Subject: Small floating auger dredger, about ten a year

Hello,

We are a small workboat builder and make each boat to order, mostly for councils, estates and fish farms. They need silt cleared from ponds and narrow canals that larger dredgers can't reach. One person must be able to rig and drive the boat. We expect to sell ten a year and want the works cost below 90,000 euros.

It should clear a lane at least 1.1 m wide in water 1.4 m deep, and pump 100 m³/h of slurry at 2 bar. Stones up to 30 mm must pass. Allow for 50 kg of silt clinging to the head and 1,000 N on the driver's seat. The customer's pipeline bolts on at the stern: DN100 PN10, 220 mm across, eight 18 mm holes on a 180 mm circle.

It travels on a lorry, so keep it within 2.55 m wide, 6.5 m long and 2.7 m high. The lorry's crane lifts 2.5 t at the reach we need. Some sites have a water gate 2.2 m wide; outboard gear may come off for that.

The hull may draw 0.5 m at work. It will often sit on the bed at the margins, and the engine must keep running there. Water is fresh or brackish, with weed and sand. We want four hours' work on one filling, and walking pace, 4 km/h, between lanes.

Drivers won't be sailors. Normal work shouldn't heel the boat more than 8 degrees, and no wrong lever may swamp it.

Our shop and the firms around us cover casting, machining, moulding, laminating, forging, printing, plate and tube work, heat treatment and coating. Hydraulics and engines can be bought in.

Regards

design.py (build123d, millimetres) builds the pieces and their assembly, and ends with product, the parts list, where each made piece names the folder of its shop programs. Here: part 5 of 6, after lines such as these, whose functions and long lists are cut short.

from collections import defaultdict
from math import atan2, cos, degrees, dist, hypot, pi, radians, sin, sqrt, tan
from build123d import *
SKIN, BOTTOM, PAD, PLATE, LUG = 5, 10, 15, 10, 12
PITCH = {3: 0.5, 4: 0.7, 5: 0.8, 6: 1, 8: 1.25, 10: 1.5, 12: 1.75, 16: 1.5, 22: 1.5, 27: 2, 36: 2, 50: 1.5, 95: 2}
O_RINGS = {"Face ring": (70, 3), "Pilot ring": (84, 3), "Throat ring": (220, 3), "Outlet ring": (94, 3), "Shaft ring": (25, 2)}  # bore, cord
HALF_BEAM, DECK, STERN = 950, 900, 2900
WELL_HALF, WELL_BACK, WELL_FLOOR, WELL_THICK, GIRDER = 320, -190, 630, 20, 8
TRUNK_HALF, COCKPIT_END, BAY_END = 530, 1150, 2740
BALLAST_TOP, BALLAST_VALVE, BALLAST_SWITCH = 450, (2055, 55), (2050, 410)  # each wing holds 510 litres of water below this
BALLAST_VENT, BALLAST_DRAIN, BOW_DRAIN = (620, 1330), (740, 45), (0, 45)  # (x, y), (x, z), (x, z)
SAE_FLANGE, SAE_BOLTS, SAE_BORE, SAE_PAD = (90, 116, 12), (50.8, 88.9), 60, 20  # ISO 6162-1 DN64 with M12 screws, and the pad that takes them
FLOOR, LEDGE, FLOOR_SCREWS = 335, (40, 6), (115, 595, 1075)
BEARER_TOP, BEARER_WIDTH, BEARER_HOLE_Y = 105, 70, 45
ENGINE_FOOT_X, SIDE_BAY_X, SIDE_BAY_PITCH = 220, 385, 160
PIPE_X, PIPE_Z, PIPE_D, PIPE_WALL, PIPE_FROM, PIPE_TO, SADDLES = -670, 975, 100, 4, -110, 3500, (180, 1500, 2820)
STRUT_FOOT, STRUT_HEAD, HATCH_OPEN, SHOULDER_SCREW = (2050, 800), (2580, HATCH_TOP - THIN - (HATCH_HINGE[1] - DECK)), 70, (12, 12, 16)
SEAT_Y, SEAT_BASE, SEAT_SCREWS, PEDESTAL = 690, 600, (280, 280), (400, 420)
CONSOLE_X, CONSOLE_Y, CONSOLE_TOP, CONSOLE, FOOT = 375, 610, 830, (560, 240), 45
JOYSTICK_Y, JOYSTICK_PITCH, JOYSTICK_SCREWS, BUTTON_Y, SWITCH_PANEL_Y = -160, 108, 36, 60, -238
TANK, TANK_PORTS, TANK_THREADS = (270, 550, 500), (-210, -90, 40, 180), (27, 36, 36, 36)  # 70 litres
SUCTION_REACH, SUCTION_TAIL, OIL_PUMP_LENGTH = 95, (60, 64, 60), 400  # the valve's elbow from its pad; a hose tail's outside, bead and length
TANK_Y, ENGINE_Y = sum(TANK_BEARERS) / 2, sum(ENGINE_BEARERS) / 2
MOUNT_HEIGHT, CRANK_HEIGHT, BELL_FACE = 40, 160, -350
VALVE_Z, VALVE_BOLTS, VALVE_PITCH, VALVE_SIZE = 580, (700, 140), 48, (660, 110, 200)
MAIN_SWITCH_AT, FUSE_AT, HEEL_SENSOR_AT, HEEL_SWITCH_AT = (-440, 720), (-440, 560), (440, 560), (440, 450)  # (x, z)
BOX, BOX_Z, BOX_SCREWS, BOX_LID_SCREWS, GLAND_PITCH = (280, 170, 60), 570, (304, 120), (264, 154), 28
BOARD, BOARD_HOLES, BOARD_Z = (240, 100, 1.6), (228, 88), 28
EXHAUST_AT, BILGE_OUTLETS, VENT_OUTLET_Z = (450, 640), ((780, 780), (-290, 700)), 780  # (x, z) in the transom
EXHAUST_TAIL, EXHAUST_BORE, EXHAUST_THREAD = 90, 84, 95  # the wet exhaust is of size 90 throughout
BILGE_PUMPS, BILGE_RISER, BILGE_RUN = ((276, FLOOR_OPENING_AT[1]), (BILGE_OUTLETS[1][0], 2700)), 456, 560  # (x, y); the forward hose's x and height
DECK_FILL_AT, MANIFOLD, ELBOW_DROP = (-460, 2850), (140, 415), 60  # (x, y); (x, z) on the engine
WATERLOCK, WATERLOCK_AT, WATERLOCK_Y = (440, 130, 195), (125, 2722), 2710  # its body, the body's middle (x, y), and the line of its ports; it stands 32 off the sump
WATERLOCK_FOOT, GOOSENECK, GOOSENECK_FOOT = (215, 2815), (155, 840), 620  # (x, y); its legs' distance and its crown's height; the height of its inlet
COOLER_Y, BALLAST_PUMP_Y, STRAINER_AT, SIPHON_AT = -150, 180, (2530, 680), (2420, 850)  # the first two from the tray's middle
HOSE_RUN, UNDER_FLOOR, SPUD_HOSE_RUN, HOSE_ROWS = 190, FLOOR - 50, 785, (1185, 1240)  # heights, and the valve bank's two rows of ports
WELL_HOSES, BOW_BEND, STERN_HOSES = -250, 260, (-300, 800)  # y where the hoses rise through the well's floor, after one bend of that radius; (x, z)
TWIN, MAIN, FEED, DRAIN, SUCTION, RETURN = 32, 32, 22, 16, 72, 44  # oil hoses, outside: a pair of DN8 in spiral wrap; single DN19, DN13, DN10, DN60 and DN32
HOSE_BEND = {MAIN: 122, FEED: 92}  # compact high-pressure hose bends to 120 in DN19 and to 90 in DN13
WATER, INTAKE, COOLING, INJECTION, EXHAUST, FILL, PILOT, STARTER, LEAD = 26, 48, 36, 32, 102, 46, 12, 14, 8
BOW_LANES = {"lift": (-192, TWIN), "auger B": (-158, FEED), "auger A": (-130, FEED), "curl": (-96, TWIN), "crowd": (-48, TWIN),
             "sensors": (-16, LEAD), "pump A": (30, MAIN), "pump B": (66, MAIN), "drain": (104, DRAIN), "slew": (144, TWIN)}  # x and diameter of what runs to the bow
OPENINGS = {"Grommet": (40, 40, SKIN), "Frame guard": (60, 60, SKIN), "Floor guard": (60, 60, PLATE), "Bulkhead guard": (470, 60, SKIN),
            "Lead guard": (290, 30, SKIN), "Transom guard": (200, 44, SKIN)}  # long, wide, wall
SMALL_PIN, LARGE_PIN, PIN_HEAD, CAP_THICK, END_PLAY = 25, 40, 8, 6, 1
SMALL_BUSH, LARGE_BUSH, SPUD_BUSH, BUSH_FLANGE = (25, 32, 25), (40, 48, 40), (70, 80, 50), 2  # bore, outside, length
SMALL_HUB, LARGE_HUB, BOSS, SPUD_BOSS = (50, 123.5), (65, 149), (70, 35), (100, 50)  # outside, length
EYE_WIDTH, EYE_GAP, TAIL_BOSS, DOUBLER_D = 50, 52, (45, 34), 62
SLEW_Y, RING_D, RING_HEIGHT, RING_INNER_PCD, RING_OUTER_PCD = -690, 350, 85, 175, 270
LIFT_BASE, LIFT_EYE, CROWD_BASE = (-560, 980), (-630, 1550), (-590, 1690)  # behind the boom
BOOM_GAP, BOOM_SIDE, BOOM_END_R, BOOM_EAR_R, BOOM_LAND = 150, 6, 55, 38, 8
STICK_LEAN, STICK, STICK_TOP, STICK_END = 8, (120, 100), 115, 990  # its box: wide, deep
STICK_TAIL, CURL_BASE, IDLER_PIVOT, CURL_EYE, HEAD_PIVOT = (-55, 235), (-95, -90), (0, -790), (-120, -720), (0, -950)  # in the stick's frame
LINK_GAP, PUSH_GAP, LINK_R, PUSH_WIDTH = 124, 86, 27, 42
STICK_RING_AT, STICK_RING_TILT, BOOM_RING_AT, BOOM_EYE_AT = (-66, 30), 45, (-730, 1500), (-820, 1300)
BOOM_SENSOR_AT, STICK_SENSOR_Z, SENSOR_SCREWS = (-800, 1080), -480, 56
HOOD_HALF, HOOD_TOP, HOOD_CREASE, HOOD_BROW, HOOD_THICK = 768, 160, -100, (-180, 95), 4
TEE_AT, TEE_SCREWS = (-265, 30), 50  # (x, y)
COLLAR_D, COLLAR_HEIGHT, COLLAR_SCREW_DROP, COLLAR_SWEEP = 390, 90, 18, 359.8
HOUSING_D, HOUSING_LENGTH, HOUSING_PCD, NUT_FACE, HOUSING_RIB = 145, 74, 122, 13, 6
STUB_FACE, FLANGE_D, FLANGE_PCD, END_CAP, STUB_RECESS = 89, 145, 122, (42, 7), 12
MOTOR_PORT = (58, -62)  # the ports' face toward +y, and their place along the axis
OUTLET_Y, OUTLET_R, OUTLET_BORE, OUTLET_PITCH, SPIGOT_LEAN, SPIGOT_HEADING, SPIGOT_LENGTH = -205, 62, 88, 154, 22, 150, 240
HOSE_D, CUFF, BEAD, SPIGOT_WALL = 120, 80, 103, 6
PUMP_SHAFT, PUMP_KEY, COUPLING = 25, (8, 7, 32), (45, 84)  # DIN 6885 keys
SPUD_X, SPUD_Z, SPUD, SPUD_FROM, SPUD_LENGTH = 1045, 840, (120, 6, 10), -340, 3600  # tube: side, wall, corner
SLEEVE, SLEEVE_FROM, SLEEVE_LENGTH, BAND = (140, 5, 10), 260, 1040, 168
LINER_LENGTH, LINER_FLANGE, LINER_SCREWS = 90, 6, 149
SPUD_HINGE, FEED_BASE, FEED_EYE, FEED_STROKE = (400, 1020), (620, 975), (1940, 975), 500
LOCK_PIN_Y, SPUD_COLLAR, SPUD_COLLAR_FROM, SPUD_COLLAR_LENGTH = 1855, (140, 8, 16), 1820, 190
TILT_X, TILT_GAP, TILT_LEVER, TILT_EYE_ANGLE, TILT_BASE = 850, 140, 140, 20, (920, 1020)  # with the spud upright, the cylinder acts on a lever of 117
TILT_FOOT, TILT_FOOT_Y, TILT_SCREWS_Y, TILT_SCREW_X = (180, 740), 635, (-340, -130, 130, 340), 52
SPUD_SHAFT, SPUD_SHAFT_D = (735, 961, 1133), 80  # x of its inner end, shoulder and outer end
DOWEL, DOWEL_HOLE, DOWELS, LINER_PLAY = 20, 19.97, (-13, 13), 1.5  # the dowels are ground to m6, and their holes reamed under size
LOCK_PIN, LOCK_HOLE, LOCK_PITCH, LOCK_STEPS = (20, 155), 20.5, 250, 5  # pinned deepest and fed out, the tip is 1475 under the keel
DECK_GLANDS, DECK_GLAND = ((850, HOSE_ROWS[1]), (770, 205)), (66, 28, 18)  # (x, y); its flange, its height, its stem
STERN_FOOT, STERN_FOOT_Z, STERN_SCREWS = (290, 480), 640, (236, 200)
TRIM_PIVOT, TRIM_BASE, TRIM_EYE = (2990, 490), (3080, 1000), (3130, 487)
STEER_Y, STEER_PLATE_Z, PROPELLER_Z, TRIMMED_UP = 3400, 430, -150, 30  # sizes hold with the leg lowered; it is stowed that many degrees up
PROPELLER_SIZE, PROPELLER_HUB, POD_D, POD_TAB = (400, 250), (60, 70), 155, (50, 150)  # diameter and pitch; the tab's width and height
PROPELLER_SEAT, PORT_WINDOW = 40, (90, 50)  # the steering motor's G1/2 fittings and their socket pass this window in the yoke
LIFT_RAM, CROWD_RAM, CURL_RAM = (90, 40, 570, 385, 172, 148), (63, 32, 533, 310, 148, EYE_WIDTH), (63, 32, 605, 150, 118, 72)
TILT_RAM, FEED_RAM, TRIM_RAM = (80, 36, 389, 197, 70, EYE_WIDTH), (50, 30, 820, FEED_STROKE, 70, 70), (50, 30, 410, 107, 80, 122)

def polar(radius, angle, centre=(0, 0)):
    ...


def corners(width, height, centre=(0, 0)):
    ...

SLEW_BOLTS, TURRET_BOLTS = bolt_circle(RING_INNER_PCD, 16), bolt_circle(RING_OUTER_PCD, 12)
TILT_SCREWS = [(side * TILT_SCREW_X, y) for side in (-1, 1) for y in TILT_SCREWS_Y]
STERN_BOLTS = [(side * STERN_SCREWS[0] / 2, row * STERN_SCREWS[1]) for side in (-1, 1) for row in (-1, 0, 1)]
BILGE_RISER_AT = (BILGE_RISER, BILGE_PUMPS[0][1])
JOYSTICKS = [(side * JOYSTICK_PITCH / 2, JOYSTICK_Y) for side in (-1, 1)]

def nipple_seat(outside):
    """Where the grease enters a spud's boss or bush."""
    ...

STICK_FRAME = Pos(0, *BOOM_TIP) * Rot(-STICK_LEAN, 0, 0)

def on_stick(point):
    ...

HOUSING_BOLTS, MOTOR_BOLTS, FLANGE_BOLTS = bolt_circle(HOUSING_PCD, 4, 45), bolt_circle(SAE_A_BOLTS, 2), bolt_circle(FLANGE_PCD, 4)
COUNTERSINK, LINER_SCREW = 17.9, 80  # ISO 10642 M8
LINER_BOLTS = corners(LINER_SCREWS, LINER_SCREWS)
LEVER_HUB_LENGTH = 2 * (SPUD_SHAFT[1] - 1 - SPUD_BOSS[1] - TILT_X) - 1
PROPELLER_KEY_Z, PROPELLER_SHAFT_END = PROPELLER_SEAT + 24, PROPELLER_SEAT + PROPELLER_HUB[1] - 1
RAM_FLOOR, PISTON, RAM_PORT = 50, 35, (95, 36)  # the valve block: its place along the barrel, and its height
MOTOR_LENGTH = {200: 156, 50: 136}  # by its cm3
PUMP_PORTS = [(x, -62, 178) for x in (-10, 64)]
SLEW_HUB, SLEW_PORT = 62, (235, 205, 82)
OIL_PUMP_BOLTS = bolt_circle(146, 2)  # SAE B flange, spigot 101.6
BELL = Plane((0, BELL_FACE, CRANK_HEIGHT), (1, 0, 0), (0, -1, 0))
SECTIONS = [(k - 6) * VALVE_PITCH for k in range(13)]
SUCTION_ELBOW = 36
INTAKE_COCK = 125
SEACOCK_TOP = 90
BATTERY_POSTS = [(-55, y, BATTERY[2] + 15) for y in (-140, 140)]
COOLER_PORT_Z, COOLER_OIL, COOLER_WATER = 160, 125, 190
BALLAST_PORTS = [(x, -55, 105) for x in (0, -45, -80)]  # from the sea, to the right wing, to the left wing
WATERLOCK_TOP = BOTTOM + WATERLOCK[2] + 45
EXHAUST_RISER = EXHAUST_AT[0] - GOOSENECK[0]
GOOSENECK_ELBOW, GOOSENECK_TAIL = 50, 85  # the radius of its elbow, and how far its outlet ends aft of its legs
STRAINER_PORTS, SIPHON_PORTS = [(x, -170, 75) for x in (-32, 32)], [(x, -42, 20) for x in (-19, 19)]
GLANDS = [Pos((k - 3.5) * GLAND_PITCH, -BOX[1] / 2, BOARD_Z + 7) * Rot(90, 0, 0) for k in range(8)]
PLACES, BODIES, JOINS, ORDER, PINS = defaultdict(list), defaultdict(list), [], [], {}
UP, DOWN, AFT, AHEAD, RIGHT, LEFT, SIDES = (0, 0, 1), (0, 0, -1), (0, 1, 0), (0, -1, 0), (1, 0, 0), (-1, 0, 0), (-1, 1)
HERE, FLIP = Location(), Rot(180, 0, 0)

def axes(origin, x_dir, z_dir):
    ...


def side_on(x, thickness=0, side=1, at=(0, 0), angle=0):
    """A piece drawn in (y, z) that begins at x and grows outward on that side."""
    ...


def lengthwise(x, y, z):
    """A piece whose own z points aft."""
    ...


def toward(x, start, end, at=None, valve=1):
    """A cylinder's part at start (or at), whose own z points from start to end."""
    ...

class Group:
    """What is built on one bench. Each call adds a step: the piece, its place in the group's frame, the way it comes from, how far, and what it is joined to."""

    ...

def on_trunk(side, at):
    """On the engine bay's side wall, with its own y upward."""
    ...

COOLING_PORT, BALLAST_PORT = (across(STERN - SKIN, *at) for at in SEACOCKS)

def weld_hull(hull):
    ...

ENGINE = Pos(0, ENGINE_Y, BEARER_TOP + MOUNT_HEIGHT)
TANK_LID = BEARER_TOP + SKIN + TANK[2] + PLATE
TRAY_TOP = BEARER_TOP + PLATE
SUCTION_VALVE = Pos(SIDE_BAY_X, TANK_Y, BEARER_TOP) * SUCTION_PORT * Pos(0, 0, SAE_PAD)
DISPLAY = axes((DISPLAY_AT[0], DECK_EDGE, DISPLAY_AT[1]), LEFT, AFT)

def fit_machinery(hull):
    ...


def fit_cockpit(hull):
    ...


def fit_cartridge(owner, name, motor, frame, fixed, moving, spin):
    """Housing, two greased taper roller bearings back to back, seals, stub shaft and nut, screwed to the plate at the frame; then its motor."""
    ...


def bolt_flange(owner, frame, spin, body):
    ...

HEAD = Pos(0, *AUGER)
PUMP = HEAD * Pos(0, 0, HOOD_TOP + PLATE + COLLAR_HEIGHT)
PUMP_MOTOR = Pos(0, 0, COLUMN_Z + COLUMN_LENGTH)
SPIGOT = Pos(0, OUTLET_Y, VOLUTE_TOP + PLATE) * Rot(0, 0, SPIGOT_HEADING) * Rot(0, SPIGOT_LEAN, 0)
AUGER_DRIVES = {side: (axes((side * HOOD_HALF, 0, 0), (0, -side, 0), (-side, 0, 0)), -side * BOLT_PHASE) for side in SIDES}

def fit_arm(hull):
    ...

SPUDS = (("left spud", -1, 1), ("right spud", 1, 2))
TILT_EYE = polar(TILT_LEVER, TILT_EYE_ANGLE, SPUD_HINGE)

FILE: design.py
def fit_spud(hull, side, name):
    x, out, tilt_x = side * SPUD_X, (side, 0, 0), side * TILT_X
    stand = Group(name + " stand", "hull")
    foot = stand.put("Tilt foot", seat := Pos(tilt_x, TILT_FOOT_Y, DECK + PAD))
    cheeks = {way: stand.put("Tilt cheek", Pos(tilt_x) * side_on(TILT_GAP / 2, PLATE, way), weld=foot) for way in SIDES}
    stand.eye_bosses(cheeks, TILT_GAP, TILT_BASE, tilt_x)
    stand.pin_stop("Spud pin", TILT_BASE, cheeks, tilt_x, -side)
    bearings = {way: axes((tilt_x + way * (LEVER_HUB_LENGTH + END_PLAY) / 2, *SPUD_HINGE), (0, way, 0), (way, 0, 0)) for way in SIDES}
    bosses = {way: stand.put("Spud boss", place, (way, 0, 0), 60, weld=cheeks[way]) for way, place in bearings.items()}
    for way, place in bearings.items():
        stand.put("Spud bush", place, (way, 0, 0), 60, press=bosses[way])
        stand.put("Grease nipple", place * nipple_seat(SPUD_BOSS[0]), travel=10)
    hull.take(stand)
    hull.screws(12, 25, seat * Pos(0, 0, LUG), TILT_SCREWS)
    lever = Group(name + " lever", name + " carrier", Pos(tilt_x))
    lever_hub = lever.put("Lever hub", side_on(-LEVER_HUB_LENGTH / 2, at=SPUD_HINGE, angle=TILT_EYE_ANGLE + 90))
    plates = {way: lever.put("Lever plate", side_on(EYE_GAP / 2, LUG, way, SPUD_HINGE, TILT_EYE_ANGLE), (way, 0, 0), 60, weld=lever_hub) for way in SIDES}
    lever.pin_stop("Eye pin", TILT_EYE, plates, tilt_x, -side)
    hull.take(lever)
    hull.ram("Tilt", name + " tilt", TILT_BASE, TILT_EYE, UP, 200, tilt_x)
    hull.pin(TILT_BASE, tilt_x)
    hull.pin(TILT_EYE, tilt_x)

    carrier = Group(name + " carrier", name + " carrier")
    sleeve = carrier.put("Spud sleeve", start := lengthwise(x, SLEEVE_FROM, SPUD_Z))
    ends = ((start, AHEAD), (start * Pos(0, 0, SLEEVE_LENGTH) * FLIP, AFT))
    for end, way in ends:
        carrier.put("Sleeve band", end, way, 50, weld=sleeve)
    hangers = {way: carrier.put("Hanger plate", Pos(x) * side_on(SLEEVE[0] / 2, PLATE, way), (way, 0, 0), weld=sleeve) for way in SIDES}
    rib = carrier.put("Carrier rib", Pos(x) * side_on(-GIRDER / 2), weld=sleeve)
    carrier.eye_bosses(hangers, SLEEVE[0], FEED_BASE, x)
    carrier.pin_stop("Spud pin", FEED_BASE, hangers, x, side)
    shaft = carrier.put("Spud shaft", axes((side * SPUD_SHAFT[0], *SPUD_HINGE), (0, *polar(1, TILT_EYE_ANGLE + 90)), out), out, 450, weld=[rib, *hangers.values()])
    for end, way in ends:
        carrier.put("Spud liner", end * Pos(0, 0, -LINER_FLANGE), way, LINER_LENGTH + 10)
        carrier.put("Liner keeper", keeper := end * Pos(0, 0, -LINER_FLANGE - SKIN), way, 20)
        carrier.screws(6, 20, keeper * FLIP, LINER_BOLTS)
    collar = Group(name + " collar", name + " collar")
    ring = collar.put("Spud collar", lengthwise(x, SPUD_COLLAR_FROM, SPUD_Z))
    lugs = {way: collar.put("Collar lug", Pos(x) * side_on(SPUD_COLLAR[0] / 2, PLATE, way), (way, 0, 0), weld=ring) for way in SIDES}
    collar.eye_bosses(lugs, SPUD_COLLAR[0], FEED_EYE, x)
    collar.pin_stop("Spud pin", FEED_EYE, lugs, x, side)
    spud = Group(name, name)
    tube = spud.put("Spud", lengthwise(x, SPUD_FROM, SPUD_Z))
    for piece, y, way in (("Spud cap", SPUD_FROM - SKIN, AHEAD), ("Spud head", SPUD_FROM + SPUD_LENGTH, AFT)):
        spud.put(piece, lengthwise(x, y, SPUD_Z), way, weld=tube)
    spud.take(collar, AHEAD, SPUD_COLLAR_FROM + SPUD_COLLAR_LENGTH - SPUD_FROM + 50)
    spud.put("Lock pin", axes((x + side * SPUD_COLLAR[0] / 2, LOCK_PIN_Y, SPUD_Z), AFT, out), out, LOCK_PIN[1] + 5, name + " pin")
    carrier.take(spud, AFT, SLEEVE_FROM + SLEEVE_LENGTH - SPUD_FROM + 50)
    carrier.ram("Feed", name + " feed", FEED_BASE, FEED_EYE, UP, 200, x, -1)
    carrier.pin(FEED_BASE, x)
    carrier.pin(FEED_EYE, x)
    hull.take(carrier, out)
    way = (0, *polar(1, TILT_EYE_ANGLE + 90))
    for offset in DOWELS:
        hull.put("Dowel", axes((tilt_x + offset, *SPUD_HINGE), RIGHT, way) * Pos(0, 0, -SPUD_BOSS[0] / 2), way, 100, name + " carrier",
              press=[lever_hub, shaft])


YOKE = Pos(0, *TRIM_PIVOT) * Rot(TRIMMED_UP, 0, 0) * Pos(0, *TRIM_PIVOT).inverse()
STOWED_EYE = tuple((YOKE * Pos(0, *TRIM_EYE)).position)[1:]
STEERING = axes((0, STEER_Y, STEER_PLATE_Z), AHEAD, DOWN)
PROPELLER = axes((0, STEER_Y + LUG / 2, PROPELLER_Z), UP, AFT)


def fit_stern_drive(hull):
    bracket = Group("stern bracket", "hull")
    foot = bracket.put("Stern foot", seat := lengthwise(0, STERN + PAD, STERN_FOOT_Z))
    cheeks = {side: bracket.put("Stern cheek", side_on(BOOM_GAP / 2, PLATE, side), AFT, weld=foot) for side in SIDES}
    bosses = {side: bracket.put("Fork boss", side_on(BOOM_GAP / 2, BOSS[1], side, TRIM_PIVOT), (side, 0, 0), 50, weld=cheeks[side]) for side in SIDES}
    bracket.eye_bosses(cheeks, BOOM_GAP, TRIM_BASE)
    bracket.pin_stop("Fork pin", TRIM_PIVOT, bosses, angle=90)
    bracket.pin_stop("Trim pin", TRIM_BASE, cheeks)
    hull.take(bracket, AFT)
    hull.screws(10, 25, seat * Pos(0, 0, LUG), STERN_BOLTS)

    yoke = Group("yoke", "yoke", YOKE)
    plate = yoke.put("Steering plate", STEERING * Pos(0, 0, -LUG))
    arms = {side: yoke.put("Yoke arm", side_on(LINK_GAP / 2, PLATE, side), weld=plate) for side in SIDES}
    pivot = yoke.put("Large hub", side_on(BUSH_FLANGE - LARGE_HUB[1] / 2, at=TRIM_PIVOT), RIGHT, weld=[*arms.values()])
    yoke.pin_stop("Link pin", STOWED_EYE, arms, angle=TRIMMED_UP)
    yoke.bushes("Large bush", LARGE_BUSH, [pivot] * 2, LARGE_HUB[1], TRIM_PIVOT)
    fit_cartridge(yoke, "steering", "Steering motor", STEERING, "yoke", "leg", 45)
    leg = Group("leg", "leg", YOKE)
    flange = leg.put("Leg flange", STEERING * Rot(0, 0, 45) * Pos(0, 0, STUB_FACE))
    fin = leg.put("Leg fin", side_on(-PAD / 2, at=(STEER_Y, PROPELLER_Z)), DOWN, weld=flange)
    leg.put("Pod plate", PROPELLER * Pos(0, 0, -LUG), DOWN, weld=fin)
    yoke.take(leg, DOWN, 50)
    bolt_flange(yoke, STEERING, 45, "leg")
    fit_cartridge(yoke, "propeller", "Propeller motor", PROPELLER * Rot(0, 0, 180), "leg", "propeller", 0)
    yoke.put("Propeller shaft", shaft := PROPELLER * Pos(0, 0, STUB_FACE), AFT, 20, "propeller")
    yoke.fasten("Flange bolt", shaft * Pos(0, 0, LUG), FLANGE_BOLTS, 26, "propeller")
    yoke.put("Key", shaft * side_on(PUMP_SHAFT / 2 - 4, at=(0, PROPELLER_KEY_Z)), UP, 8, "propeller")
    yoke.put("Propeller", shaft * Pos(0, 0, PROPELLER_SEAT), AFT, 100, "propeller")
    yoke.put("Small cap", nose := shaft * Pos(0, 0, PROPELLER_SEAT + PROPELLER_HUB[1]), AFT, 20, "propeller")
    yoke.screws(10, 20, nose * Pos(0, 0, CAP_THICK), body="propeller")
    hull.take(yoke, AFT)
    hull.pin(TRIM_PIVOT)
    hull.ram("Trim", "trim", TRIM_BASE, STOWED_EYE, (0, 0.7, 0.7), 130, valve=-1)
    hull.pin(TRIM_BASE)
    hull.pin(STOWED_EYE)


def build():
    hull = Group("hull", "hull", steps=ORDER)
    weld_hull(hull)
    fit_machinery(hull)
    fit_cockpit(hull)
    fit_arm(hull)
    for name, side, n in SPUDS:
        fit_spud(hull, side, name)
    fit_stern_drive(hull)


# ======================================================================== hoses and cables

RUBBER, RED, TEAL = "black rubber", "red plastic", "#16809b plastic"
BANK_TOP, BANK_FOOT, BANK_FACE = VALVE_Z + VALVE_SIZE[2] / 2, VALVE_Z - VALVE_SIZE[2] / 2, COCKPIT_END + SKIN + VALVE_SIZE[1]
BEHIND_WALL, PAIR = COCKPIT_END + 40, FEED / 2 + 1


def run(d, *route, finish=RUBBER, bend=None):
    """A hose or cable. A name sets the body that carries what follows; (x, y, z) is an end or a corner that is rounded off; ((x, y, z), way) is a point of a free loop."""
    points, body, through = [], "hull", []
    for item in route:
        if isinstance(item, str):
            body = item
        else:
            points.append((body, *(map(Vector, item) if len(item) == 2 else (Vector(item), None))))
    for k, (body, at, way) in enumerate(points):
        arrive, leave = at - points[max(k - 1, 0)][1], points[min(k + 1, len(points) - 1)][1] - at
        if way is not None or k in (0, len(points) - 1):
            through.append((body, at, arrive + leave if way is None else way))
            continue
        arrive, leave = arrive.normalized(), leave.normalized()
        half, radius = radians(arrive.get_angle(leave) / 2), bend or 3.25 * d
        through += [(body, at - arrive * radius * tan(half), arrive),
              (body, at + (leave - arrive).normalized() * (radius / cos(half) - radius), arrive + leave), (body, at + leave * radius * tan(half), leave)]
    return {"d": d, "finish": finish, "through": [[body, [round(v, 1) for v in at], [round(v, 3) for v in way.normalized()]] for body, at, way in through]}


def spot(frame, *point):
    return tuple((frame * Pos(*point)).position)


def aimed(frame, point, way):
    return spot(frame, *point), tuple((frame * Pos(*way)).position - frame.position)


def ram_port(sizes, base, eye, x=0, valve=1, flank=True):
    """The way into a cylinder's valve block: through its left flank, or from the base eye's side."""
    frame, height = toward(x, base, eye, valve=valve), sizes[0] / 2 + 1 + RAM_PORT[1] / 2
    return aimed(frame, (-18 * valve, height, RAM_PORT[0]), (valve, 0, 0)) if flank else aimed(frame, (0, height, RAM_PORT[0] - 30), UP)


def motor_port(frame, x=0):
    return aimed(frame, (x, *MOTOR_PORT), AHEAD)


def up_the_bow(lane):
    """Through the front bulkhead, round one wide bend, and up through the well's floor."""
    x, centre = BOW_LANES[lane][0], (WELL_HOSES + BOW_BEND, HOSE_RUN + BOW_BEND)
    bend = [((x, *polar(BOW_BEND, angle, centre)), (0, *polar(1, angle - 90))) for angle in (270, 225, 180)]
    return *bend, ((x, WELL_HOSES, WELL_FLOOR + 5), UP)


def to_the_well(lane):
    """From under the valve bank, below the cockpit floor and through the bow."""
    x = BOW_LANES[lane][0]
    return (x, HOSE_ROWS[1], BANK_FOOT), (x, HOSE_ROWS[1], HOSE_RUN), *up_the_bow(lane)


def arch(lane, radius, swing):
    """Where a hose that rises from the well's floor has bent over, that many degrees to the right of straight ahead."""
    return (*polar(radius, swing - 90, (BOW_LANES[lane][0], WELL_HOSES)), WELL_FLOOR + 5 + radius), (*polar(1, swing - 90), 0)


def to_the_stern(section, lane, offset=0):
    x, outlet, z = SECTIONS[section] + offset, STERN_HOSES[0] + lane, STERN_HOSES[1]
    return (x, HOSE_ROWS[0], BANK_TOP), (x, HOSE_ROWS[0], z), (x, 1700, z), (outlet, 2600, z), ((outlet, STERN + 20, z), AFT)


def from_the_controller(gland):
    x, y = (gland - 3.5) * GLAND_PITCH, COCKPIT_END - BOARD_Z - 7
    return (x, y, BOX_Z - BOARD[1] / 2), (x, y, UNDER_FLOOR)


def into_the_bay(gland):
    inside, below = from_the_controller(gland)
    return inside, below, (below[0], BEHIND_WALL, UNDER_FLOOR)


COUPLINGS = [axes(origin, (3, 0, 1), (-0.3, -0.3, 0.9)) for origin in ((160, -1560, 1240), (210, -1540, 1242))]
DUST_CAPS = [axes(origin, RIGHT, way) for origin, way in (((120, -1450, 1120), (0, 0.5, -1)), ((272, -1470, 1195), (0, 1, -0.4)))]


def slurry_hose():  # it slides through both rings, and draws on the bight before the bow as the arm reaches out
    return [run(HOSE_D, "head", aimed(PUMP * SPIGOT, (0, 0, SPIGOT_LENGTH), UP), ((-185, -1590, 1540), (-0.15, 0.5, 0.85)),
                "stick", ((-222, -1135, 2150), (0, 0.8, 0.6)), "boom", ((-228, -720, 1500), (0.1, -0.2, -0.95)),
                "hull", ((-205, -1020, 870), (-0.35, -0.55, -0.75)), ((-560, -1210, 660), (-1, -0.1, 0)), ((-870, -950, 800), (-0.25, 1, 0.25)),
                      ((-790, -450, 850), (0.3, 1, 0.15)),
                ((PIPE_X, PIPE_FROM, PIPE_Z), AFT), finish=TEAL)]

def arm_hoses():
    """They are tied to the boom. Free loops lead past its foot, round its tip and down to the head, each longer than its widest span."""
    tee, guard, dip = Pos(*TEE_AT, HOOD_TOP + 22), HOOD_TOP + 24, TANK_Y + TANK_PORTS[0]
    motors = {side: motor_port(HEAD * frame)[0] for side, (frame, spin) in AUGER_DRIVES.items()}
    under_guard = {side: (aimed(HEAD, (side * 420, 0, guard), (side, 0, 0)), aimed(HEAD, (side * 755, 0, guard), (side, 0, 0)),
                          (port, (-side * 0.25, 0, -1))) for side, port in motors.items()}
    round_collar = [aimed(HEAD, (*polar(COLLAR_D / 2 + TWIN / 2, angle), guard + 8), (*polar(1, angle - 90), 0)) for angle in (125, 90, 55)]
    curl = toward(0, on_stick(CURL_BASE), on_stick(CURL_EYE))
    elbows = [aimed(PUMP * PUMP_MOTOR, (x + 14, y - 80, z - 95), (0.4, 0.1, -1)) for x, y, z in PUMP_PORTS]
    return [
        run(TWIN, *to_the_well("slew"), ((150, WELL_HOSES - 3, 725), (0.15, -0.1, 1)), ((232, -362, 832), (0.45, -1, 0)), ((270, SLEW_Y + SLEW_PORT[1], WELL_FLOOR + SLEW_PORT[2]), DOWN)),
        run(TWIN, *to_the_well("lift"), arch("lift", 145, -70), ((-420, -425, 795), AHEAD),
            "turret", ((-285, -545, 865), (1, 0, 0.7)), "lift barrel", ram_port(LIFT_RAM, LIFT_BASE, LIFT_EYE)),
        run(TWIN, *to_the_well("crowd"), arch("crowd", 140, -22), ((-152, -620, 765), (0, -1, 0)), "turret", ((-160, -745, 900), (0, 0.1, 1)),
            ((-150, -720, 1060), (0.3, 0.1, 1)), "boom", ((-100, -740, 1230), UP), ((-100, -580, 1430), (0.1, 1, 1)), ((-30, -480, 1600), (0.3, -0.2, 1)),
            "crowd barrel", ram_port(CROWD_RAM, CROWD_BASE, on_stick(STICK_TAIL), flank=False)),
        run(TWIN, *to_the_well("curl"), arch("curl", 125, -22), ((-195, -650, 755), (0, -1, 0)), "turret", ((-197, -775, 890), (0.1, -0.1, 1)),
            "boom", ((-100, -785, 1200), UP), ((-100, -785, 1620), (0, -0.1, 1)), ((-125, -905, 2060), (-0.1, -0.3, 1)),
            "stick", ((-140, -1135, 2170), (0, -0.9, -0.4)), ((-75, -1245, 2110), (1, -0.3, -0.5)),
            "curl barrel", ram_port(CURL_RAM, on_stick(CURL_BASE), on_stick(CURL_EYE), flank=False)),
        run(DRAIN, "curl barrel", spot(curl, 0, 55, RAM_PORT[0] + 30), spot(curl, 0, 55, 470), spot(curl, 0, CURL_RAM[0] / 2 + 5, 520)),  # on to its rod end
        *(run(FEED, *to_the_well(lane), arch(lane, 185, -25), ((x - 250, -675, 763), (0, -1, -0.1)), "turret", ((x - 210, x - 822, 895), (0.5, 0, 1)),
              "boom", ((-98, x - 830, 1150), UP), ((-96, x - 830, 1620), (0, -0.1, 1)), ((-108, x - 924, 1994), (-0.15, -0.27, 1)),
              "stick", ((x / 2 - 153, -1113 - x / 2, 2126 + x), (0, -1, -0.38)), ((-90, -1201 - x, 1900), (0, 0.06, -1)), ((-90, -1160 - x, 1700), (0, -0.1, -1)),
              "head", ((x - 285, -1215 - x, 1100), (-0.2, -0.1, -1)), aimed(HEAD * tee, (x, 0, 38), (0.3, -0.5, -1)), bend=HOSE_BEND[FEED])
          for lane, x in (("auger A", PAIR), ("auger B", -PAIR))),
        run(TWIN, "head", aimed(HEAD * tee, (-TEE_SCREWS / 2 - 9, 0, 0), LEFT), *under_guard[-1]),
        run(TWIN, "head", aimed(HEAD * tee, (0, 17, 0), (0.3, 1, 0)), *round_collar, aimed(HEAD, (290, 22, guard), (1, -0.45, 0)), *under_guard[1]),
        *(run(MAIN, *to_the_well(name), arch(name, 245, 26), "turret", ((190 + 19 * lane, -790, 775), AHEAD), ((190 + 19 * lane, -925, 910), UP),
              "boom", ((168 + 17 * lane, *BOOM_EYE_AT), UP), ((138 + 17 * lane, -850, 1815), (0, -0.3, 1)),
              "stick", ((155 + 17 * lane, -1110, 1805), (0.1, -0.22, -1)), "head", ((260 + 17 * lane, -1342, 900), (0.1, -1, 0)), ((237 + 20 * lane, -1495, 1050), (-0.25, -0.17, 1)),
              aimed(coupling, (0, 0, -30), UP), bend=HOSE_BEND[MAIN]) for name, lane, coupling in zip(("pump A", "pump B"), SIDES, COUPLINGS)),
        run(DRAIN, (SIDE_BAY_X, dip, TANK_LID + 40), (SIDE_BAY_X, dip, 740), (205, 1420, 740), (205, 1420, HOSE_RUN),
            (BOW_LANES["drain"][0], 1320, HOSE_RUN), *up_the_bow("drain"), arch("drain", 245, 26), "turret", ((238, -790, 775), AHEAD), ((238, -925, 910), UP),
            "boom", ((212, *BOOM_EYE_AT), UP), ((182, -850, 1815), (0, -0.3, 1)), "stick", ((199, -1110, 1805), (0.1, -0.22, -1)),
            "head", ((305, -1300, 960), (0, -1, 0)), ((200, -1450, 1250), (-0.6, -0.3, 1)), aimed(PUMP * PUMP_MOTOR, (48, 0, 45), LEFT)),  # the pump motor's case drain
        *(run(MAIN, "head", aimed(coupling, (0, 0, 30), UP), (end[0], tuple(-v for v in end[1]))) for coupling, end in zip(COUPLINGS, elbows)),
        *(run(25, "head", aimed(PUMP * PUMP_MOTOR, port, AHEAD), end, finish="zinc steel") for port, end in zip(PUMP_PORTS, elbows)),  # their steel elbows
        *(run(48, "head", aimed(coupling, (0, 0, -30), UP), aimed(coupling, (0, 0, 30), UP), finish="zinc steel") for coupling in COUPLINGS),
        *(run(5, "head", aimed(coupling, (side * 24, 0, 20), (side, 0.5, 0)), aimed(cap, (0, 0, 0), UP), finish=RED)
          for side, coupling, cap in zip(SIDES, COUPLINGS, DUST_CAPS)),
        *(run(52, "head", aimed(cap, (0, 0, 0), UP), aimed(cap, (0, 0, 30), UP), finish=RED) for cap in DUST_CAPS),  # their dust caps, on those straps
        run(5, "stick", aimed(STICK_FRAME, (-92, -50, -470), (0, -1, -1)), aimed(STICK_FRAME, (-62, -85, -585), (1, 0, -0.5)), finish=RED),
        run(30, "stick", aimed(STICK_FRAME, (-62, -85, -585), RIGHT), aimed(STICK_FRAME, (-42, -85, -585), RIGHT), finish=RED),  # a spare cap on the auger's hoses
    ]


def deck_hoses():
    (tilt_x, tilt_y), (feed_x, feed_y) = DECK_GLANDS
    steering, pod = YOKE * STEERING, YOKE * PROPELLER * Rot(0, 0, 180)

    def past_the_pivot(x):
        return "yoke", aimed(YOKE, (x, TRIM_PIVOT[0] + 165, TRIM_PIVOT[1] + 60), (0.1, 0.1, -1))

    hoses = [run(TWIN, *to_the_stern(10, 65), "trim barrel", ram_port(TRIM_RAM, TRIM_BASE, STOWED_EYE, valve=-1)),
             run(TWIN, *to_the_stern(8, 28), *past_the_pivot(-260), motor_port(steering)),
             run(LEAD, *to_the_stern(7, 0), *past_the_pivot(-290), aimed(steering, (0, 22, -LUG - MOTOR_LENGTH[200] - 16), AHEAD)),
             *(run(FEED, *to_the_stern(6, x - 42, x), *past_the_pivot(x - 335), aimed(YOKE, (x - 330, 3220, -40), (0.2, 0.3, -1)), "leg", motor_port(pod, -x),
                   bend=HOSE_BEND[FEED])
               for x in (PAIR, -PAIR))]
    for name, side, n in SPUDS:
        tilt, feed, barrel = side * SECTIONS[-2], side * SECTIONS[-1], toward(side * SPUD_X, FEED_BASE, FEED_EYE, valve=-1)
        hoses += [run(PILOT, name + " feed barrel", spot(barrel, 0, 52, RAM_PORT[0] + 30), spot(barrel, 0, 52, 640), spot(barrel, 0, FEED_RAM[0] / 2 + 6, 700)),  # on to its rod end
                  run(TWIN, (tilt, tilt_y, BANK_TOP), (tilt, tilt_y, SPUD_HOSE_RUN), (side * tilt_x, tilt_y, SPUD_HOSE_RUN),
              ((side * tilt_x, tilt_y, DECK + 30), UP),
                      name + " tilt barrel", ram_port(TILT_RAM, TILT_BASE, TILT_EYE, side * TILT_X, flank=False)),
                  run(TWIN, (feed, HOSE_ROWS[0], BANK_TOP), (feed, HOSE_ROWS[0], SPUD_HOSE_RUN), (side * feed_x, HOSE_ROWS[0], SPUD_HOSE_RUN),
                  (side * feed_x, feed_y, SPUD_HOSE_RUN), ((side * feed_x, feed_y, DECK + 30), UP),
                      name + " carrier", ((side * (SPUD_X - 20), 400, 1150), (side * 0.5, 1, -0.1)),
                      ram_port(FEED_RAM, FEED_BASE, FEED_EYE, side * SPUD_X, -1, flank=False))]
    return hoses


def on_tank(side, port, height, dx=0, dy=0):
    return side * SIDE_BAY_X + dx, TANK_Y + TANK_PORTS[port] + dy, TANK_LID + height


def on_cooler(y):
    return SIDE_BAY_X, ENGINE_Y + COOLER_Y + y, TRAY_TOP + COOLER_PORT_Z


def at_height(point, z):
    return *point[:2], z


def oil_and_fuel_hoses():
    axis, inlet, over = ENGINE.position.Z + CRANK_HEIGHT, BANK_FOOT + 22, TANK_LID + 35
    warm, cool, fill = on_cooler(COOLER_OIL), on_cooler(-COOLER_OIL), (*DECK_FILL_AT, DECK - 60)
    valve = spot(SUCTION_VALVE, -SUCTION_ELBOW - 4 - SUCTION_TAIL[2], 0, SUCTION_REACH)
    return [
        *(run(MAIN, (x, y, axis + 75), (x, y, inlet), (x, BANK_FACE, inlet), bend=HOSE_BEND[MAIN]) for x, y in ((-25, 1700), (25, 1870))),  # pressure, from each half of the pump
        *(run(PILOT, (-60, y, axis + 35), (x, y, axis + 35), (x, y, inlet), (x, BANK_FACE, inlet)) for x, y in ((-110, 1700), (-135, 1870))),  # their load signals
        run(SUCTION, valve, (0, valve[1], axis), spot(ENGINE * BELL.location, 0, 0, OIL_PUMP_LENGTH + SUCTION_TAIL[2])),  # flooded suction; the bend lets the power pack shake
        run(RETURN, (VALVE_SIZE[0] / 2, HOSE_ROWS[1], over), (480, HOSE_ROWS[1], over), (480, 2050, over), at_height(warm, over), warm),  # return to the cooler
        run(RETURN, cool, at_height(cool, TANK_LID + 80), on_tank(1, 3, 80, dy=50)),  # and on to the filter
        run(DRAIN, (60, 1900, axis + 40), (170, 1900, axis + 40), (170, 1900, TANK_LID + 12), on_tank(1, 2, 12, -21, 14)),  # the oil pump's case drain, to the filler's neck
        run(PILOT, on_tank(-1, 0, 40), on_tank(-1, 0, 82), on_tank(-1, 0, 82, 85, 60), (-300, 2400, TANK_LID + 82), (-250, 2400, 520), (-95, 2400, 520)),  # fuel, feed and spill
        run(FILL, fill, at_height(fill, over), (fill[0], 2200, over), on_tank(-1, 3, 35, dy=150), on_tank(-1, 3, 35, dy=27)),  # the fuel is filled on deck
        run(DRAIN, on_tank(-1, 2, 35, -27), on_tank(-1, 2, 35, -120), (-505, 2700, over), (-505, 2780, fill[2] + 15), (fill[0] - 15, fill[1] - 24, fill[2] + 15)),  # and vented there
    ]


def water_hoses():
    cooling, ballast = spot(COOLING_PORT, 0, 0, SAE_PAD + INTAKE_COCK), spot(BALLAST_PORT, 0, 0, PAD + SEACOCK_TOP)
    dirty, clean = (spot(on_trunk(1, STRAINER_AT), *port) for port in STRAINER_PORTS)
    falling, rising = (spot(on_trunk(1, SIPHON_AT), *port) for port in SIPHON_PORTS)
    from_sea, *to_wings = (spot(Pos(SIDE_BAY_X, ENGINE_Y + BALLAST_PUMP_Y, TRAY_TOP), *port) for port in BALLAST_PORTS)
    x, z, cooled, over = MANIFOLD[0], ENGINE.position.Z + MANIFOLD[1], on_cooler(-COOLER_WATER), 709
    (fore, aft), (fore_outlet, aft_outlet) = ((*at, BOTTOM + PAD + 110) for at in BILGE_PUMPS), ((x, STERN - 60, z) for x, z in BILGE_OUTLETS)
    return [
        run(INTAKE, cooling, (cooling[0], dirty[1], cooling[2]), dirty), run(COOLING, (clean, DOWN), (on_cooler(COOLER_WATER), DOWN)),
        run(COOLING, cooled, at_height(cooled, z), (x, cooled[1], z), (x, ENGINE_Y - 200, z)),
        run(INJECTION, (x + 65, rising[1], z), at_height(rising, z), rising),
        run(INJECTION, falling, at_height(falling, over), (x, WATERLOCK_Y, over), (x, WATERLOCK_Y, z + 50), bend=3.05 * INJECTION),
        run(EXHAUST, (x, WATERLOCK_Y, z - ELBOW_DROP), (x, WATERLOCK_Y, WATERLOCK_TOP)),
        run(EXHAUST, (EXHAUST_RISER, WATERLOCK_Y, WATERLOCK_TOP), (EXHAUST_RISER, WATERLOCK_Y, GOOSENECK_FOOT)),
        run(EXHAUST, (EXHAUST_AT[0], WATERLOCK_Y + GOOSENECK_TAIL, EXHAUST_AT[1]), (EXHAUST_AT[0], STERN - 60, EXHAUST_AT[1])),
        run(WATER, ballast, (from_sea[0], 2690, ballast[2]), (from_sea[0], 2690, 345), at_height(from_sea, 345), from_sea),
        *(run(WATER, port, at_height(port, 310), (lane, 2300, 310), (lane, BALLAST_VALVE[0], 310), (lane, *BALLAST_VALVE),
              (side * (TRUNK_HALF - PAD - SEACOCK_TOP), *BALLAST_VALVE)) for side, lane, port in zip((1, -1), (310, 280), to_wings)),
        *(run(WATER, (side * BALLAST_VENT[0], BALLAST_VENT[1], BALLAST_TOP + PAD + 40), (side * BALLAST_VENT[0], BALLAST_VENT[1], VENT_OUTLET_Z),
              (side * BALLAST_VENT[0], STERN - 60, VENT_OUTLET_Z)) for side in SIDES),
        run(WATER, fore, at_height(fore, 235), (*BILGE_RISER_AT, 235), (*BILGE_RISER_AT, BILGE_RUN), (fore_outlet[0], fore[1], BILGE_RUN),
            (fore_outlet[0], 2400, BILGE_RUN), (fore_outlet[0], 2650, fore_outlet[2]), fore_outlet, bend=3.05 * WATER),
        run(WATER, aft, at_height(aft, aft_outlet[2]), aft_outlet),
    ]


def power_cables():  # they keep off the fuel tank
    plus, minus = (spot(Pos(-SIDE_BAY_X, ENGINE_Y, TRAY_TOP), *post) for post in BATTERY_POSTS)
    (x, switch), fuse, studs, lane, low = MAIN_SWITCH_AT, FUSE_AT[1], COCKPIT_END + 45, -228, BEARER_TOP + 20
    fore, aft = BILGE_PUMPS

    def from_the_fuses(way, z):
        return (x + 21 - 14 * way, BEHIND_WALL - 5, fuse - 30), (x + 21 - 14 * way, BEHIND_WALL, z)

    return [
        run(STARTER, at_height(plus, plus[2] + 25), at_height(plus, 450), (lane, 2000, 450), (lane, 1370, 450), (x - 12, 1370, switch), (x - 12, studs, switch), finish=RED),
        run(STARTER, (x + 12, studs, switch), (x + 12, 1342, switch), (-205, 1342, 425), (-205, 2020, 425), (-205, 2100, 360), (-205, ENGINE_Y - 190, 360), finish=RED),
        run(STARTER, minus, at_height(minus, 380), (-280, 2420, 380), (-135, 2420, 380)),
        *(run(6, (x + dx, studs, switch - 16), (x + dx, 1250, switch - 16), (x + dx, 1250, fuse + 15), (x + dx, studs, fuse + 15), finish=RED) for dx in (-12, 12)),
        run(6, (minus[0] - 9, minus[1], minus[2] - 6), (-480, minus[1], minus[2] - 6), (-480, minus[1], 480), (lane, 2000, 480), (lane, 1388, 480),
            (x, 1388, 480), (x, 1300, fuse - 10), (x, studs, fuse - 10)),
        run(LEAD, *into_the_bay(0), *from_the_fuses(0, UNDER_FLOOR)[::-1]),
        run(LEAD, *from_the_fuses(1, HOSE_RUN), (-225, BEHIND_WALL, HOSE_RUN), (-225, 900, HOSE_RUN), (-225, 700, low), (fore[0] - 26, fore[1] + 26, low)),
        run(LEAD, *from_the_fuses(2, low + 25), (-170, 1300, low), (-170, aft[1] - 80, low), (aft[0] + 26, aft[1] - 26, low)),
        run(LEAD, *from_the_fuses(3, low), (170, BEHIND_WALL, low), (170, 2400, low), (170, 2500, TRAY_TOP + 48), (SIDE_BAY_X - 100, 2500, TRAY_TOP + 48)),
    ]


def signal_leads():
    def joystick(side, k, offset):
        return side * CONSOLE_X + side * JOYSTICKS[k][0], CONSOLE_Y + JOYSTICK_Y + offset, CONSOLE_TOP - 65

    def panel(side, offset):
        return side * CONSOLE_X, CONSOLE_Y + SWITCH_PANEL_Y + offset, CONSOLE_TOP - 30

    def link(first, second, z=690):
        return run(LEAD, first, at_height(first, z), at_height(second, z), second)

    def to_a_console(gland, side, lane):
        inside, down = from_the_controller(gland)
        return inside, down, (down[0], CONSOLE_Y + lane, UNDER_FLOOR), (side * CONSOLE_X, CONSOLE_Y + lane, UNDER_FLOOR)

    def at_a_float(side, drop):
        return [(side * x, BALLAST_SWITCH[0], BALLAST_SWITCH[1] - drop) for x in (TRUNK_HALF - PAD - 20, SIDE_BAY_X + 62)]

    boom, stick = side_on(BOOM_GAP / 2 + BOOM_SIDE + 15, at=BOOM_SENSOR_AT), STICK_FRAME * side_on(STICK[0] / 2 + 15, at=(0, STICK_SENSOR_Z))
    riser, harness, encoder = (CONSOLE_X, CONSOLE_Y - 15), (-95, 2440, 580), (97, SLEW_Y + SLEW_PORT[1])
    sensors = BOW_LANES["sensors"][0]
    (inside, down), display = from_the_controller(4), spot(DISPLAY, -10, 10, 22)
    return [
        *(run(LEAD, *to_a_console(gland, side, 0), (side * CONSOLE_X, CONSOLE_Y, 600), (side * CONSOLE_X, CONSOLE_Y + BUTTON_Y, 700),
              (side * CONSOLE_X, CONSOLE_Y + BUTTON_Y, CONSOLE_TOP - 45)) for gland, side in ((1, -1), (6, 1))),
        run(LEAD, *to_a_console(7, 1, 15), (CONSOLE_X, CONSOLE_Y + 15, 500), (CONSOLE_X + 20, CONSOLE_Y + 15, 600), at_height(joystick(1, 1, 10), 690), joystick(1, 1, 10)),
        *(link(joystick(side, 1, -5), joystick(side, 0, -5)) for side in SIDES),
        *(link(joystick(side, 1, -20), panel(side, 4.5)) for side in SIDES),
        run(LEAD, joystick(1, 0, 10), at_height(joystick(1, 0, 10), 690), (*riser, 580), (*riser, 260), (-riser[0], riser[1], 260),
            (-riser[0], riser[1], 580), at_height(joystick(-1, 0, 10), 690), joystick(-1, 0, 10)),
        run(LEAD, start := panel(-1, -4.5), at_height(start, 740), (display[0], start[1], 740), (display[0], 300, FLOOR + 10), at_height(display, FLOOR + 10), display),
        run(LEAD, *into_the_bay(2), (-22, BEHIND_WALL, 400), (-22, 1330, 400), (-170, 1400, 400), (-170, 1450, 660), (-225, 1900, 660), (-225, harness[1], 660),
            (-225, *harness[1:]), harness),
        run(LEAD, *into_the_bay(3), (0, BEHIND_WALL, 400), (0, 1400, 400), (0, 1400, VALVE_Z), (0, BANK_FACE + 60, VALVE_Z)),
        run(LEAD, *into_the_bay(5), (232, BEHIND_WALL, UNDER_FLOOR), (232, BEHIND_WALL, 400), on_tank(1, 1, 400 - TANK_LID, -153), on_tank(1, 1, 70, -153), on_tank(1, 1, 70), on_tank(1, 1, 30)),
        *(run(6, *at_a_float(side, -8), on_tank(side, 3, 12, side * 62, 130), on_tank(side, 1, 12, side * 62), on_tank(side, 1, 12, side * 25)) for side in SIDES),
        run(6, *at_a_float(1, 8), *((side * SIDE_BAY_X, 1990, BALLAST_SWITCH[1] - 8) for side in (1, -1)), *at_a_float(-1, 8)[::-1]),
        run(LEAD, inside, down, (sensors, 1000, HOSE_RUN + 50), (sensors, 900, HOSE_RUN), *up_the_bow("sensors"), arch("sensors", 45, 0),
            (sensors, encoder[1] + 43, WELL_FLOOR + 50)),
        run(LEAD, (VALVE_SIZE[0] / 2, 1245, BANK_FOOT + 15), (HEEL_SWITCH_AT[0], 1245, HEEL_SWITCH_AT[1]), (HEEL_SWITCH_AT[0], COCKPIT_END + 45, HEEL_SWITCH_AT[1])),
        run(LEAD, (VALVE_SIZE[0] / 2, BEHIND_WALL, HEEL_SENSOR_AT[1]), (HEEL_SENSOR_AT[0] - 18, COCKPIT_END + SKIN + 16, HEEL_SENSOR_AT[1])),
        run(LEAD, ((*encoder, WELL_FLOOR + SLEW_PORT[2]), UP), ((120, -570, 775), (0.2, -1, 0)), "turret", ((140, -800, 790), (0, -1, 0.5)),
            ((138, -830, 920), (0, 0.7, 1)), "boom", ((105, -720, 1030), UP), aimed(boom, (18, 0, 0), LEFT)),
        run(LEAD, "boom", aimed(boom, (-18, 0, 0), LEFT), ((95, -855, 1150), UP), ((95, -870, 1700), (0, -0.2, 1)), ((90, -1010, 2125), UP),
            "stick", ((90, -1070, 2185), AHEAD), ((90, -1130, 2125), DOWN), ((80, -1050, 1720), (0, 0.1, -1)), aimed(stick, (18, 0, 0), LEFT)),
    ]


# ======================================================================== what each piece is

BLUE, BLACK, BARE, STEEL = "#3d8bd4 paint", "black paint", "aluminium", "stainless steel"
PLATE_ALLOY, SECTION_ALLOY = "aluminium 5052-H32", "aluminium 6063-T6"
MADE = {
    (PLATE_ALLOY, BLUE): "Bottom plate, Bow plate, Side plate, Bow cheek, Transom, Bow girder, Well floor, Well back, Slew stop, Foredeck, Spud pad, Transom pad, Saddle lug, "
                         "Spud cap, Spud head, Chest flange, Intake grating",
    (PLATE_ALLOY, "dark grey paint"): "Front bulkhead, Cockpit bulkhead, Left trunk side, Right trunk side, Console, Seat pedestal",
    (PLATE_ALLOY, BARE): "Wing frame, Ballast tank top, Well rib, Transom rib, Port boss, Foot pad, Hatch rib, Ported tank wall, Tank baffle, Left deck, Right deck, Aft deck, "
                         "Bearer web, Bearer flange, Lifting lug, Cleat, Tapped lug, Hatch lug, Strut block, Hatch top, Hatch side, "
                         "Cockpit floor, Tank base, Tank wall, Tank lid, Tray, Battery frame, Battery bar, Flange pad, Floor hatch",
    (SECTION_ALLOY, BARE): "Coaming, Aft coaming, Sill, Floor ledge",
    (SECTION_ALLOY, BLUE): "Sea chest, Spud",
    ("aluminium 6061-T6", BARE): "Inlet bell, Pump cover, Seal chamber, Pilot cover, Bearing spacer",
    ("aluminium 6061-T6", "grey anodised aluminium"): "Pump column",
    ("ductile iron", "zinc steel"): "Volute",
    ("structural steel S355", BLUE): "Turret base, Turret cheek, Turret web, Left boom side, Right boom side, Stick back, Stick top cap, Stick end cap, Stick plate, Idler link, Push link, "
                                     "Small hub, Large hub, Foot hub, Fork boss, Tail boss, Link boss, Pin doubler, Pin stop, End wall, Collar base, Head bracket, Bracket web, "
                                     "Spud sleeve, Sleeve band, Liner keeper, Hanger plate, Spud shaft, Spud collar, Collar lug, Tilt foot, Tilt cheek, Spud boss, Lever hub, Lever plate, "
                                     "Stern foot, Stern cheek, Yoke arm, Steering plate, Leg flange, Leg fin, Pod plate, Small cap, Large cap, Hose ring, Hose eye, Ring stub, Backing ring, "
                                     "Deck pipe, Flange neck, Pipe saddle, Ring foot, Carrier rib",
    ("mild steel S235", BLUE): "Boom back, Boom belly, Stick channel, Hood, Hose guard, Collar, Skirt, Bracket back",
    ("mild steel S235", BLACK): "Right hand flight, Left hand flight",
    ("structural steel S355", BLACK): "Auger core, Paddle, Paddle gusset, Auger flange, Bearing housing",
    ("stainless steel 304", STEEL): "Outlet flange, Hose spigot, Hose tail",
    ("stainless steel 420", STEEL): "Eye pin, Link pin, Spud pin, Boom pin, Trim pin, Lift pin, Fork pin, Foot pin, Stub shaft, Pump shaft, Shaft sleeve, Coupling, "
                                    "Wear plate, Back liner, Impeller, Propeller shaft",
    ("phosphor bronze", "bronze"): "Small bush, Large bush, Spud bush",
    ("PA12", "black plastic"): "Spud liner",
    ("FR4", "green"): "Controller board",
}


def thread(size, start, end, male=False):
    return {"male": male, "d": size, "pitch": PITCH[size], "from": list(start), "to": list(end)}


def taps(size, spots, z_from, z_to):
    return [thread(size, (*spot, z_from), (*spot, z_to)) for spot in spots]


def stem(size, length):
    return [thread(size, (0, 0, 0), (0, 0, -length), True)]


def bought(name, grams, finish, material="steel", threads=()):
    return {"bought": name, "grams": grams, "finish": finish, "material": material, **({"threads": list(threads)} if threads else {})}


def ram_parts(kind, sizes, barrel_grams, rod_grams, rod_finish="chrome", sensed=True):
    name = f"hydraulic cylinder {sizes[0]}/{sizes[1]} x {sizes[3]}, 200 bar, stainless rod, bronze-bushed eyes, with counterbalance valves"
    name += " and CAN stroke and pressure sensors 12 V" * sensed
    return {f"{kind} barrel": bought(name, barrel_grams, BLACK), f"{kind} rod": bought(name, rod_grams, rod_finish, "stainless steel 316")}

def pieces():
    made = {name: {"folder": name.lower().replace(" ", "_"), "material": material, "finish": finish} for (material, finish), names in MADE.items()
          for name in names.split(", ")}
    made["Stub shaft"]["threads"] = [thread(50, (0, 0, 1), (0, 0, NUT_FACE + 2), True)]
    standard = {name: "ISO4762 " + name.split()[1] for name in PLACES if name.startswith("Screw ")}
    standard |= {"Flange bolt": "ISO4017 M10x25", "Coupling bolt": "ISO4017 M10x40", "Liner screw": f"ISO10642 M8x{LINER_SCREW}",
                 "Lock nut": "ISO7040 M10", "Grip nut": "ISO10511 M4"}
    o_rings = {name: {"bought": f"ORING {bore}x{cord}", "material": "rubber NBR", "finish": RUBBER} for name, (bore, cord) in O_RINGS.items()}
    orbital = {"Auger motor": ("200 cm3, 400 Nm", 6800), "Steering motor": ("200 cm3, 400 Nm, with a CAN angle sensor 12 V", 7000),
          "Propeller motor": ("50 cm3, 95 Nm, 1200 rpm", 5600)}
    motors = {part: bought(f"orbital hydraulic motor SAE A, {rating}", weight, finish) for name, (rating, grams) in orbital.items()
          for part, weight, finish in ((name, grams, BLACK), (name + " shaft", 1200, "steel"))}
    piston_motor = "bent-axis hydraulic piston motor 30 cm3, 350 bar"
    slew, strut = "worm slewing drive 62:1, raceway 220, sealed, with orbital hydraulic motor 100 cm3 and CAN encoder 12 V", "gas spring 700 N, stroke 245"
    taper, thrust, roller = "taper roller bearing 30210", "double-row angular contact ball bearing 3206", "cylindrical roller bearing NU206"
    seal = "double mechanical shaft seal for submersible pumps 35 x 50 x 64, rubber bellows, silicon carbide faces"
    high_tensile = {"material": "alloy steel 42CrMo4", "finish": "zinc steel"}  # class 10.9, zinc flake, tightened to 110 Nm
    enclosure = "die-cast enclosure 280 x 170 x 64 with a clear lid, IP67"
    return made | o_rings | motors | {name: {"bought": size, "material": "stainless steel 316", "finish": STEEL} for name, size in standard.items()} | {
        **ram_parts("Lift", LIFT_RAM, 12000, 7000, sensed=False), **ram_parts("Crowd", CROWD_RAM, 7000, 5000, "blackened steel", sensed=False),
              **ram_parts("Curl", CURL_RAM, 7500, 5300, "blackened steel"),
        **ram_parts("Tilt", TILT_RAM, 8500, 5000), **ram_parts("Feed", FEED_RAM, 8000, 5800), **ram_parts("Trim", TRIM_RAM, 5200, 3500),
        "Pump motor": bought(piston_motor, 10500, "grey paint"), "Pump motor shaft": bought(piston_motor, 1100, "steel"),
        "Slew housing": bought(slew, 36000, "#3f9b35 paint"),
        "Slew ring": bought(slew, 18000, "#3f9b35 paint", threads=taps(12, TURRET_BOLTS, RING_HEIGHT, RING_HEIGHT - 26)),
        "Strut tube": bought(strut, 350, BLACK), "Strut rod": bought(strut, 300, "chrome"),
        "Taper cup": bought(taper, 220, "steel"), "Taper cone": bought(taper, 320, "steel"),
        "Thrust outer ring": bought(thrust, 170, "steel"), "Thrust inner ring": bought(thrust, 120, "steel"),
        "Roller outer ring": bought(roller, 130, "steel"), "Roller inner ring": bought(roller, 70, "steel"),
        "Cassette seal": bought("cassette shaft seal 60 x 90 x 10", 70, "black rubber", "rubber NBR"),
        "Seal seat": bought(seal, 40, STEEL, "stainless steel 316"), "Seal bellows": bought(seal, 100, STEEL, "stainless steel 316"),
        "Slew bolt": {"bought": "ISO4762 M12x100", **high_tensile}, "Turret bolt": {"bought": "ISO4762 M12x40", **high_tensile},
        "Dowel": bought(f"hardened stainless dowel pin ISO 8734 {DOWEL} x {SPUD_BOSS[0]}", 245, STEEL, "stainless steel 420"),
        "Grease nipple": bought("grease nipple DIN 71412 A, M10 x 1.5", 8, STEEL, "stainless steel 316", stem(10, 8)),
        "Taper plug": bought("hexagon taper plug M10 x 1.5", 11, STEEL, "stainless steel 316", stem(10, 8)),
        "Coupling bush": bought("bonded flexible coupling bush 10 x 32 x 20/26, stainless sleeves", 70, STEEL, "stainless steel 316"),
        "Propeller": bought("three-bladed boat propeller 400 x 250, bored 25 with keyway", 5200, "bronze", "bronze"),
        "End cap": bought("sealing end cap 42 x 7", 12, RUBBER, "rubber NBR"),
        "Shaft nut": bought("bearing lock nut KM10, M50 x 1.5, self-locking", 140, "steel", threads=[thread(50, (0, 0, 0), (0, 0, 11))]),
        "Key": bought("parallel key DIN 6885 A 8 x 7 x 32", 13, "steel"),
        "Shoulder screw": bought("shoulder screw ISO 7379 12 x 12, M10", 35, STEEL, "stainless steel 316", stem(10, SHOULDER_SCREW[2])),
        "Engine": bought("marine turbo diesel engine 2 litres, 55 kW at 3000 rpm, with raw water pump, heat exchanger, starter, 12 V 60 A alternator, "
                         "and a J1939 control unit with oil pressure, coolant and exhaust temperature sensors", 220000, "grey paint", "cast iron",
                         [thread(12, (x, BELL_FACE, CRANK_HEIGHT), (x, BELL_FACE + 25, CRANK_HEIGHT)) for x, y in OIL_PUMP_BOLTS]),
        "Engine mount": bought("captive marine rubber engine mount 56 x 40, M10, travel limited to 5", 300, "black rubber",
              threads=stem(10, PAD - 1) + taps(10, [(0, 0)], MOUNT_HEIGHT, MOUNT_HEIGHT - 14)),
        "Oil pump": bought("tandem hydraulic piston pump 28 + 28 cm3, load sensing and power limited, SAE B", 36000, BLACK, "cast iron"),
        "Valve bank": bought("load-sensing proportional hydraulic valve bank, two inlets, 13 sections, CAN actuators 12 V 0.6 A", 58000, BLACK, "cast iron"),
        "Return filter": bought("return oil filter 10 um, 160 l/min, with drop tube, M36 x 2", 2400, BLACK, "aluminium", stem(36, PLATE + 2)),
        "Filler cap": bought("filler and breather, M36 x 2", 250, BLACK, "aluminium", stem(36, PLATE + 2)),
        "Level sender": bought("tank level sender 0 to 180 ohms, M36 x 2", 350, STEEL, "stainless steel 316", stem(36, PLATE + 2)),
        "Oil switch": bought("oil level and temperature switch 12 V, M36 x 2", 350, STEEL, "stainless steel 316", stem(36, PLATE + 2)),
        "Float switch": bought("float switch 12 V, M27 x 2", 60, "black plastic", "PP", stem(27, PLATE + 2)),
        "Hose nipple": bought("hose nipple M27 x 2", 30, "black plastic", "PA6-GF30", stem(27, PLATE + 2)),
        "Tank elbow": bought("hose elbow M36 x 2", 180, BARE, "aluminium", stem(36, PLATE + 2)),
        "Deck fill": bought("vented diesel deck fill with cap, M50 x 1.5", 450, STEEL, "stainless steel 316", stem(50, 30)),
        "Suction valve": bought("suction shut-off valve DN60, SAE flange with O-ring, elbow with a beaded hose tail", 1400, BARE, "aluminium"),
        "Dip pipe": bought("tank dip pipe with shut-off cock and spill connection, M27 x 2", 550, STEEL, "stainless steel 316", stem(27, PLATE + 2)),
        "Screw plug": bought("screw plug M27 x 2 with bonded seal", 45, BARE, "aluminium", stem(27, PAD)),
        "Ballast valve": bought("seacock with hose tail, M27 x 2", 250, "black plastic", "PA6-GF30", stem(27, PAD)),
        "Seacock": bought("flanged full-bore seacock DN38 with O-ring and hose tail", 600, "black plastic", "PA6-GF30"),
        "Strainer": bought("raw water basket strainer DN38, 200 l/min, with a clear lid", 1100, "grey plastic", "PP"),
        "Siphon breaker": bought("vented loop for raw water", 150, "black plastic", "PP"),
        "Waterlock": bought("wet exhaust waterlock 90, 10 litres", 2600, "grey plastic", "PP"),
        "Gooseneck": bought("wet exhaust gooseneck 90 with wall bracket", 1200, "grey plastic", "PP"),
        "Ballast pump": bought("reversible impeller ballast pump 12 V 15 A, 45 l/min, with its switch", 3600, BLACK, "bronze"),
        "Anode": bought("weld-on hull anode", 700, BARE, "aluminium"),
        "Oil cooler": bought("tube oil cooler 25 kW, raw water", 7500, "grey paint", "aluminium"),
        "Bilge pump": bought("submersible bilge pump 12 V 3 A with automatic switch and non-return valve", 900, "red plastic", "ABS"),
        "Small skin fitting": bought("skin fitting with sealing washer, M27 x 2", 150, STEEL, "stainless steel 316", stem(27, 30)),
        "Small skin nut": bought("back nut M27 x 2", 50, STEEL, "stainless steel 316", taps(27, [(0, 0)], 0, 10)),
        "Exhaust outlet": bought("wet exhaust outlet 90 with flap, M95 x 2", 900, STEEL, "stainless steel 316", stem(EXHAUST_THREAD, 30)),
        "Exhaust nut": bought("slotted back nut M95 x 2", 420, STEEL, "stainless steel 316", taps(EXHAUST_THREAD, [(0, 0)], 0, 12)),
        "Deck gland": bought("watertight multi-hole hose gland with sealing washer, IP68, M50 x 1.5", 90, "black plastic", "PA6-GF30", stem(50, DECK_GLAND[2])),
        "Large skin nut": bought("back nut M50 x 1.5", 150, STEEL, "stainless steel 316", taps(50, [(0, 0)], 0, 12)),
        "Battery": bought("lead starter battery 12 V 85 Ah", 21000, "black plastic", "PP"),
        "Main switch": bought("battery main switch 12 V 300 A", 250, "red plastic", "PA6"),
        "Heel switch": bought("safety tilt switch 12 V 10 A, opens at 12 degrees, with a hold-to-run override button, IP67", 200, "black plastic", "PA6"),
        "Terminal fuse": bought("battery terminal clamp with a 250 A fuse", 150, "red plastic", "PA6"),
        "Fuse holder": bought("fuse block with 10 A, 15 A and 20 A fuses and minus stud", 150, "black plastic", "PA6"),
        "Switch panel": bought("CAN switch panel 12 V, three toggles and two knobs, IP67", 250, "black plastic", "PA6"),
        "Display": bought("CAN display 12 V with buzzer, IP67", 400, "black plastic", "PC"),
        "Controller box": bought(enclosure, 1100, "grey paint", "aluminium",
              taps(3, corners(*BOARD_HOLES), BOARD_Z, BOARD_Z - 10) + taps(4, corners(*BOX_LID_SCREWS), BOX[2], BOX[2] - 14)
                                 + [thread(16, place.position, (place * Pos(0, 0, -4)).position) for place in GLANDS]),
        "Controller lid": bought(enclosure, 230, "clear", "PC"),
        "Gland": {"bought": "GLAND M16"},
        "Seat": bought("driver's seat with weather cover", 14000, "#55595f plastic", "PVC", taps(8, corners(*SEAT_SCREWS), 0, 16)),
        "Joystick": bought("two-axis CAN joystick 12 V with hold-to-run trigger, IP67", 600, "black rubber", "PA6"),
        "Stop button": bought("emergency stop button 22 mm, two contacts, 10 A", 70, "red plastic", "PA6", stem(22, 10)),
        "Key switch": bought("key start switch 22 mm, 12 V 10 A", 80, "black plastic", "PA6", stem(22, 10)),
        "Hatch grip": bought("flush hatch grip 140", 60, "black plastic", "PA6"),
        "Inclinometer": bought("CAN inclinometer 12 V, IP69K", 120, "black plastic", "PA6"),
        "Tee block": bought("hydraulic tee block G1/2, two lines", 600, "zinc steel"),
        "Hose cuff": bought("cuff of the 4-inch spiral slurry hose", 300, "#16809b rubber", "rubber NR"),
        "Hand hole plug": bought("rubber closure plug 150", 220, RUBBER, "rubber NBR"),
        "Well seal": bought("split rubber hose transit 470 x 60 for 20 mm plate, punched to suit", 720, RUBBER, "rubber NBR"),
        "Bulkhead seal": bought("split rubber hose transit 470 x 60, punched to suit", 320, RUBBER, "rubber NBR"),
        "Lock pin": bought("ball lock pin 20 x 140", 480, STEEL, "stainless steel 420"),
        "Hose clamp": bought("bolt hose clamp 113-121", 170, STEEL, "stainless steel 316"),
        "Pipe flange": bought("steel blank flange DN100 PN10, 20 thick, bored 100.4", 4400, BLUE, "mild steel S235"),
        **{name: bought(f"rubber edge guard for a {length} x {width} opening", (length + width) // 14, "black rubber", "rubber NBR")
              for name, (length, width, wall) in OPENINGS.items()},
    }


def hinge(name, on, moves, at, axis=RIGHT, **more):
    return {"name": name, "type": "hinge", "on": on, "moves": moves, "at": list(at), "axis": list(axis), **more}
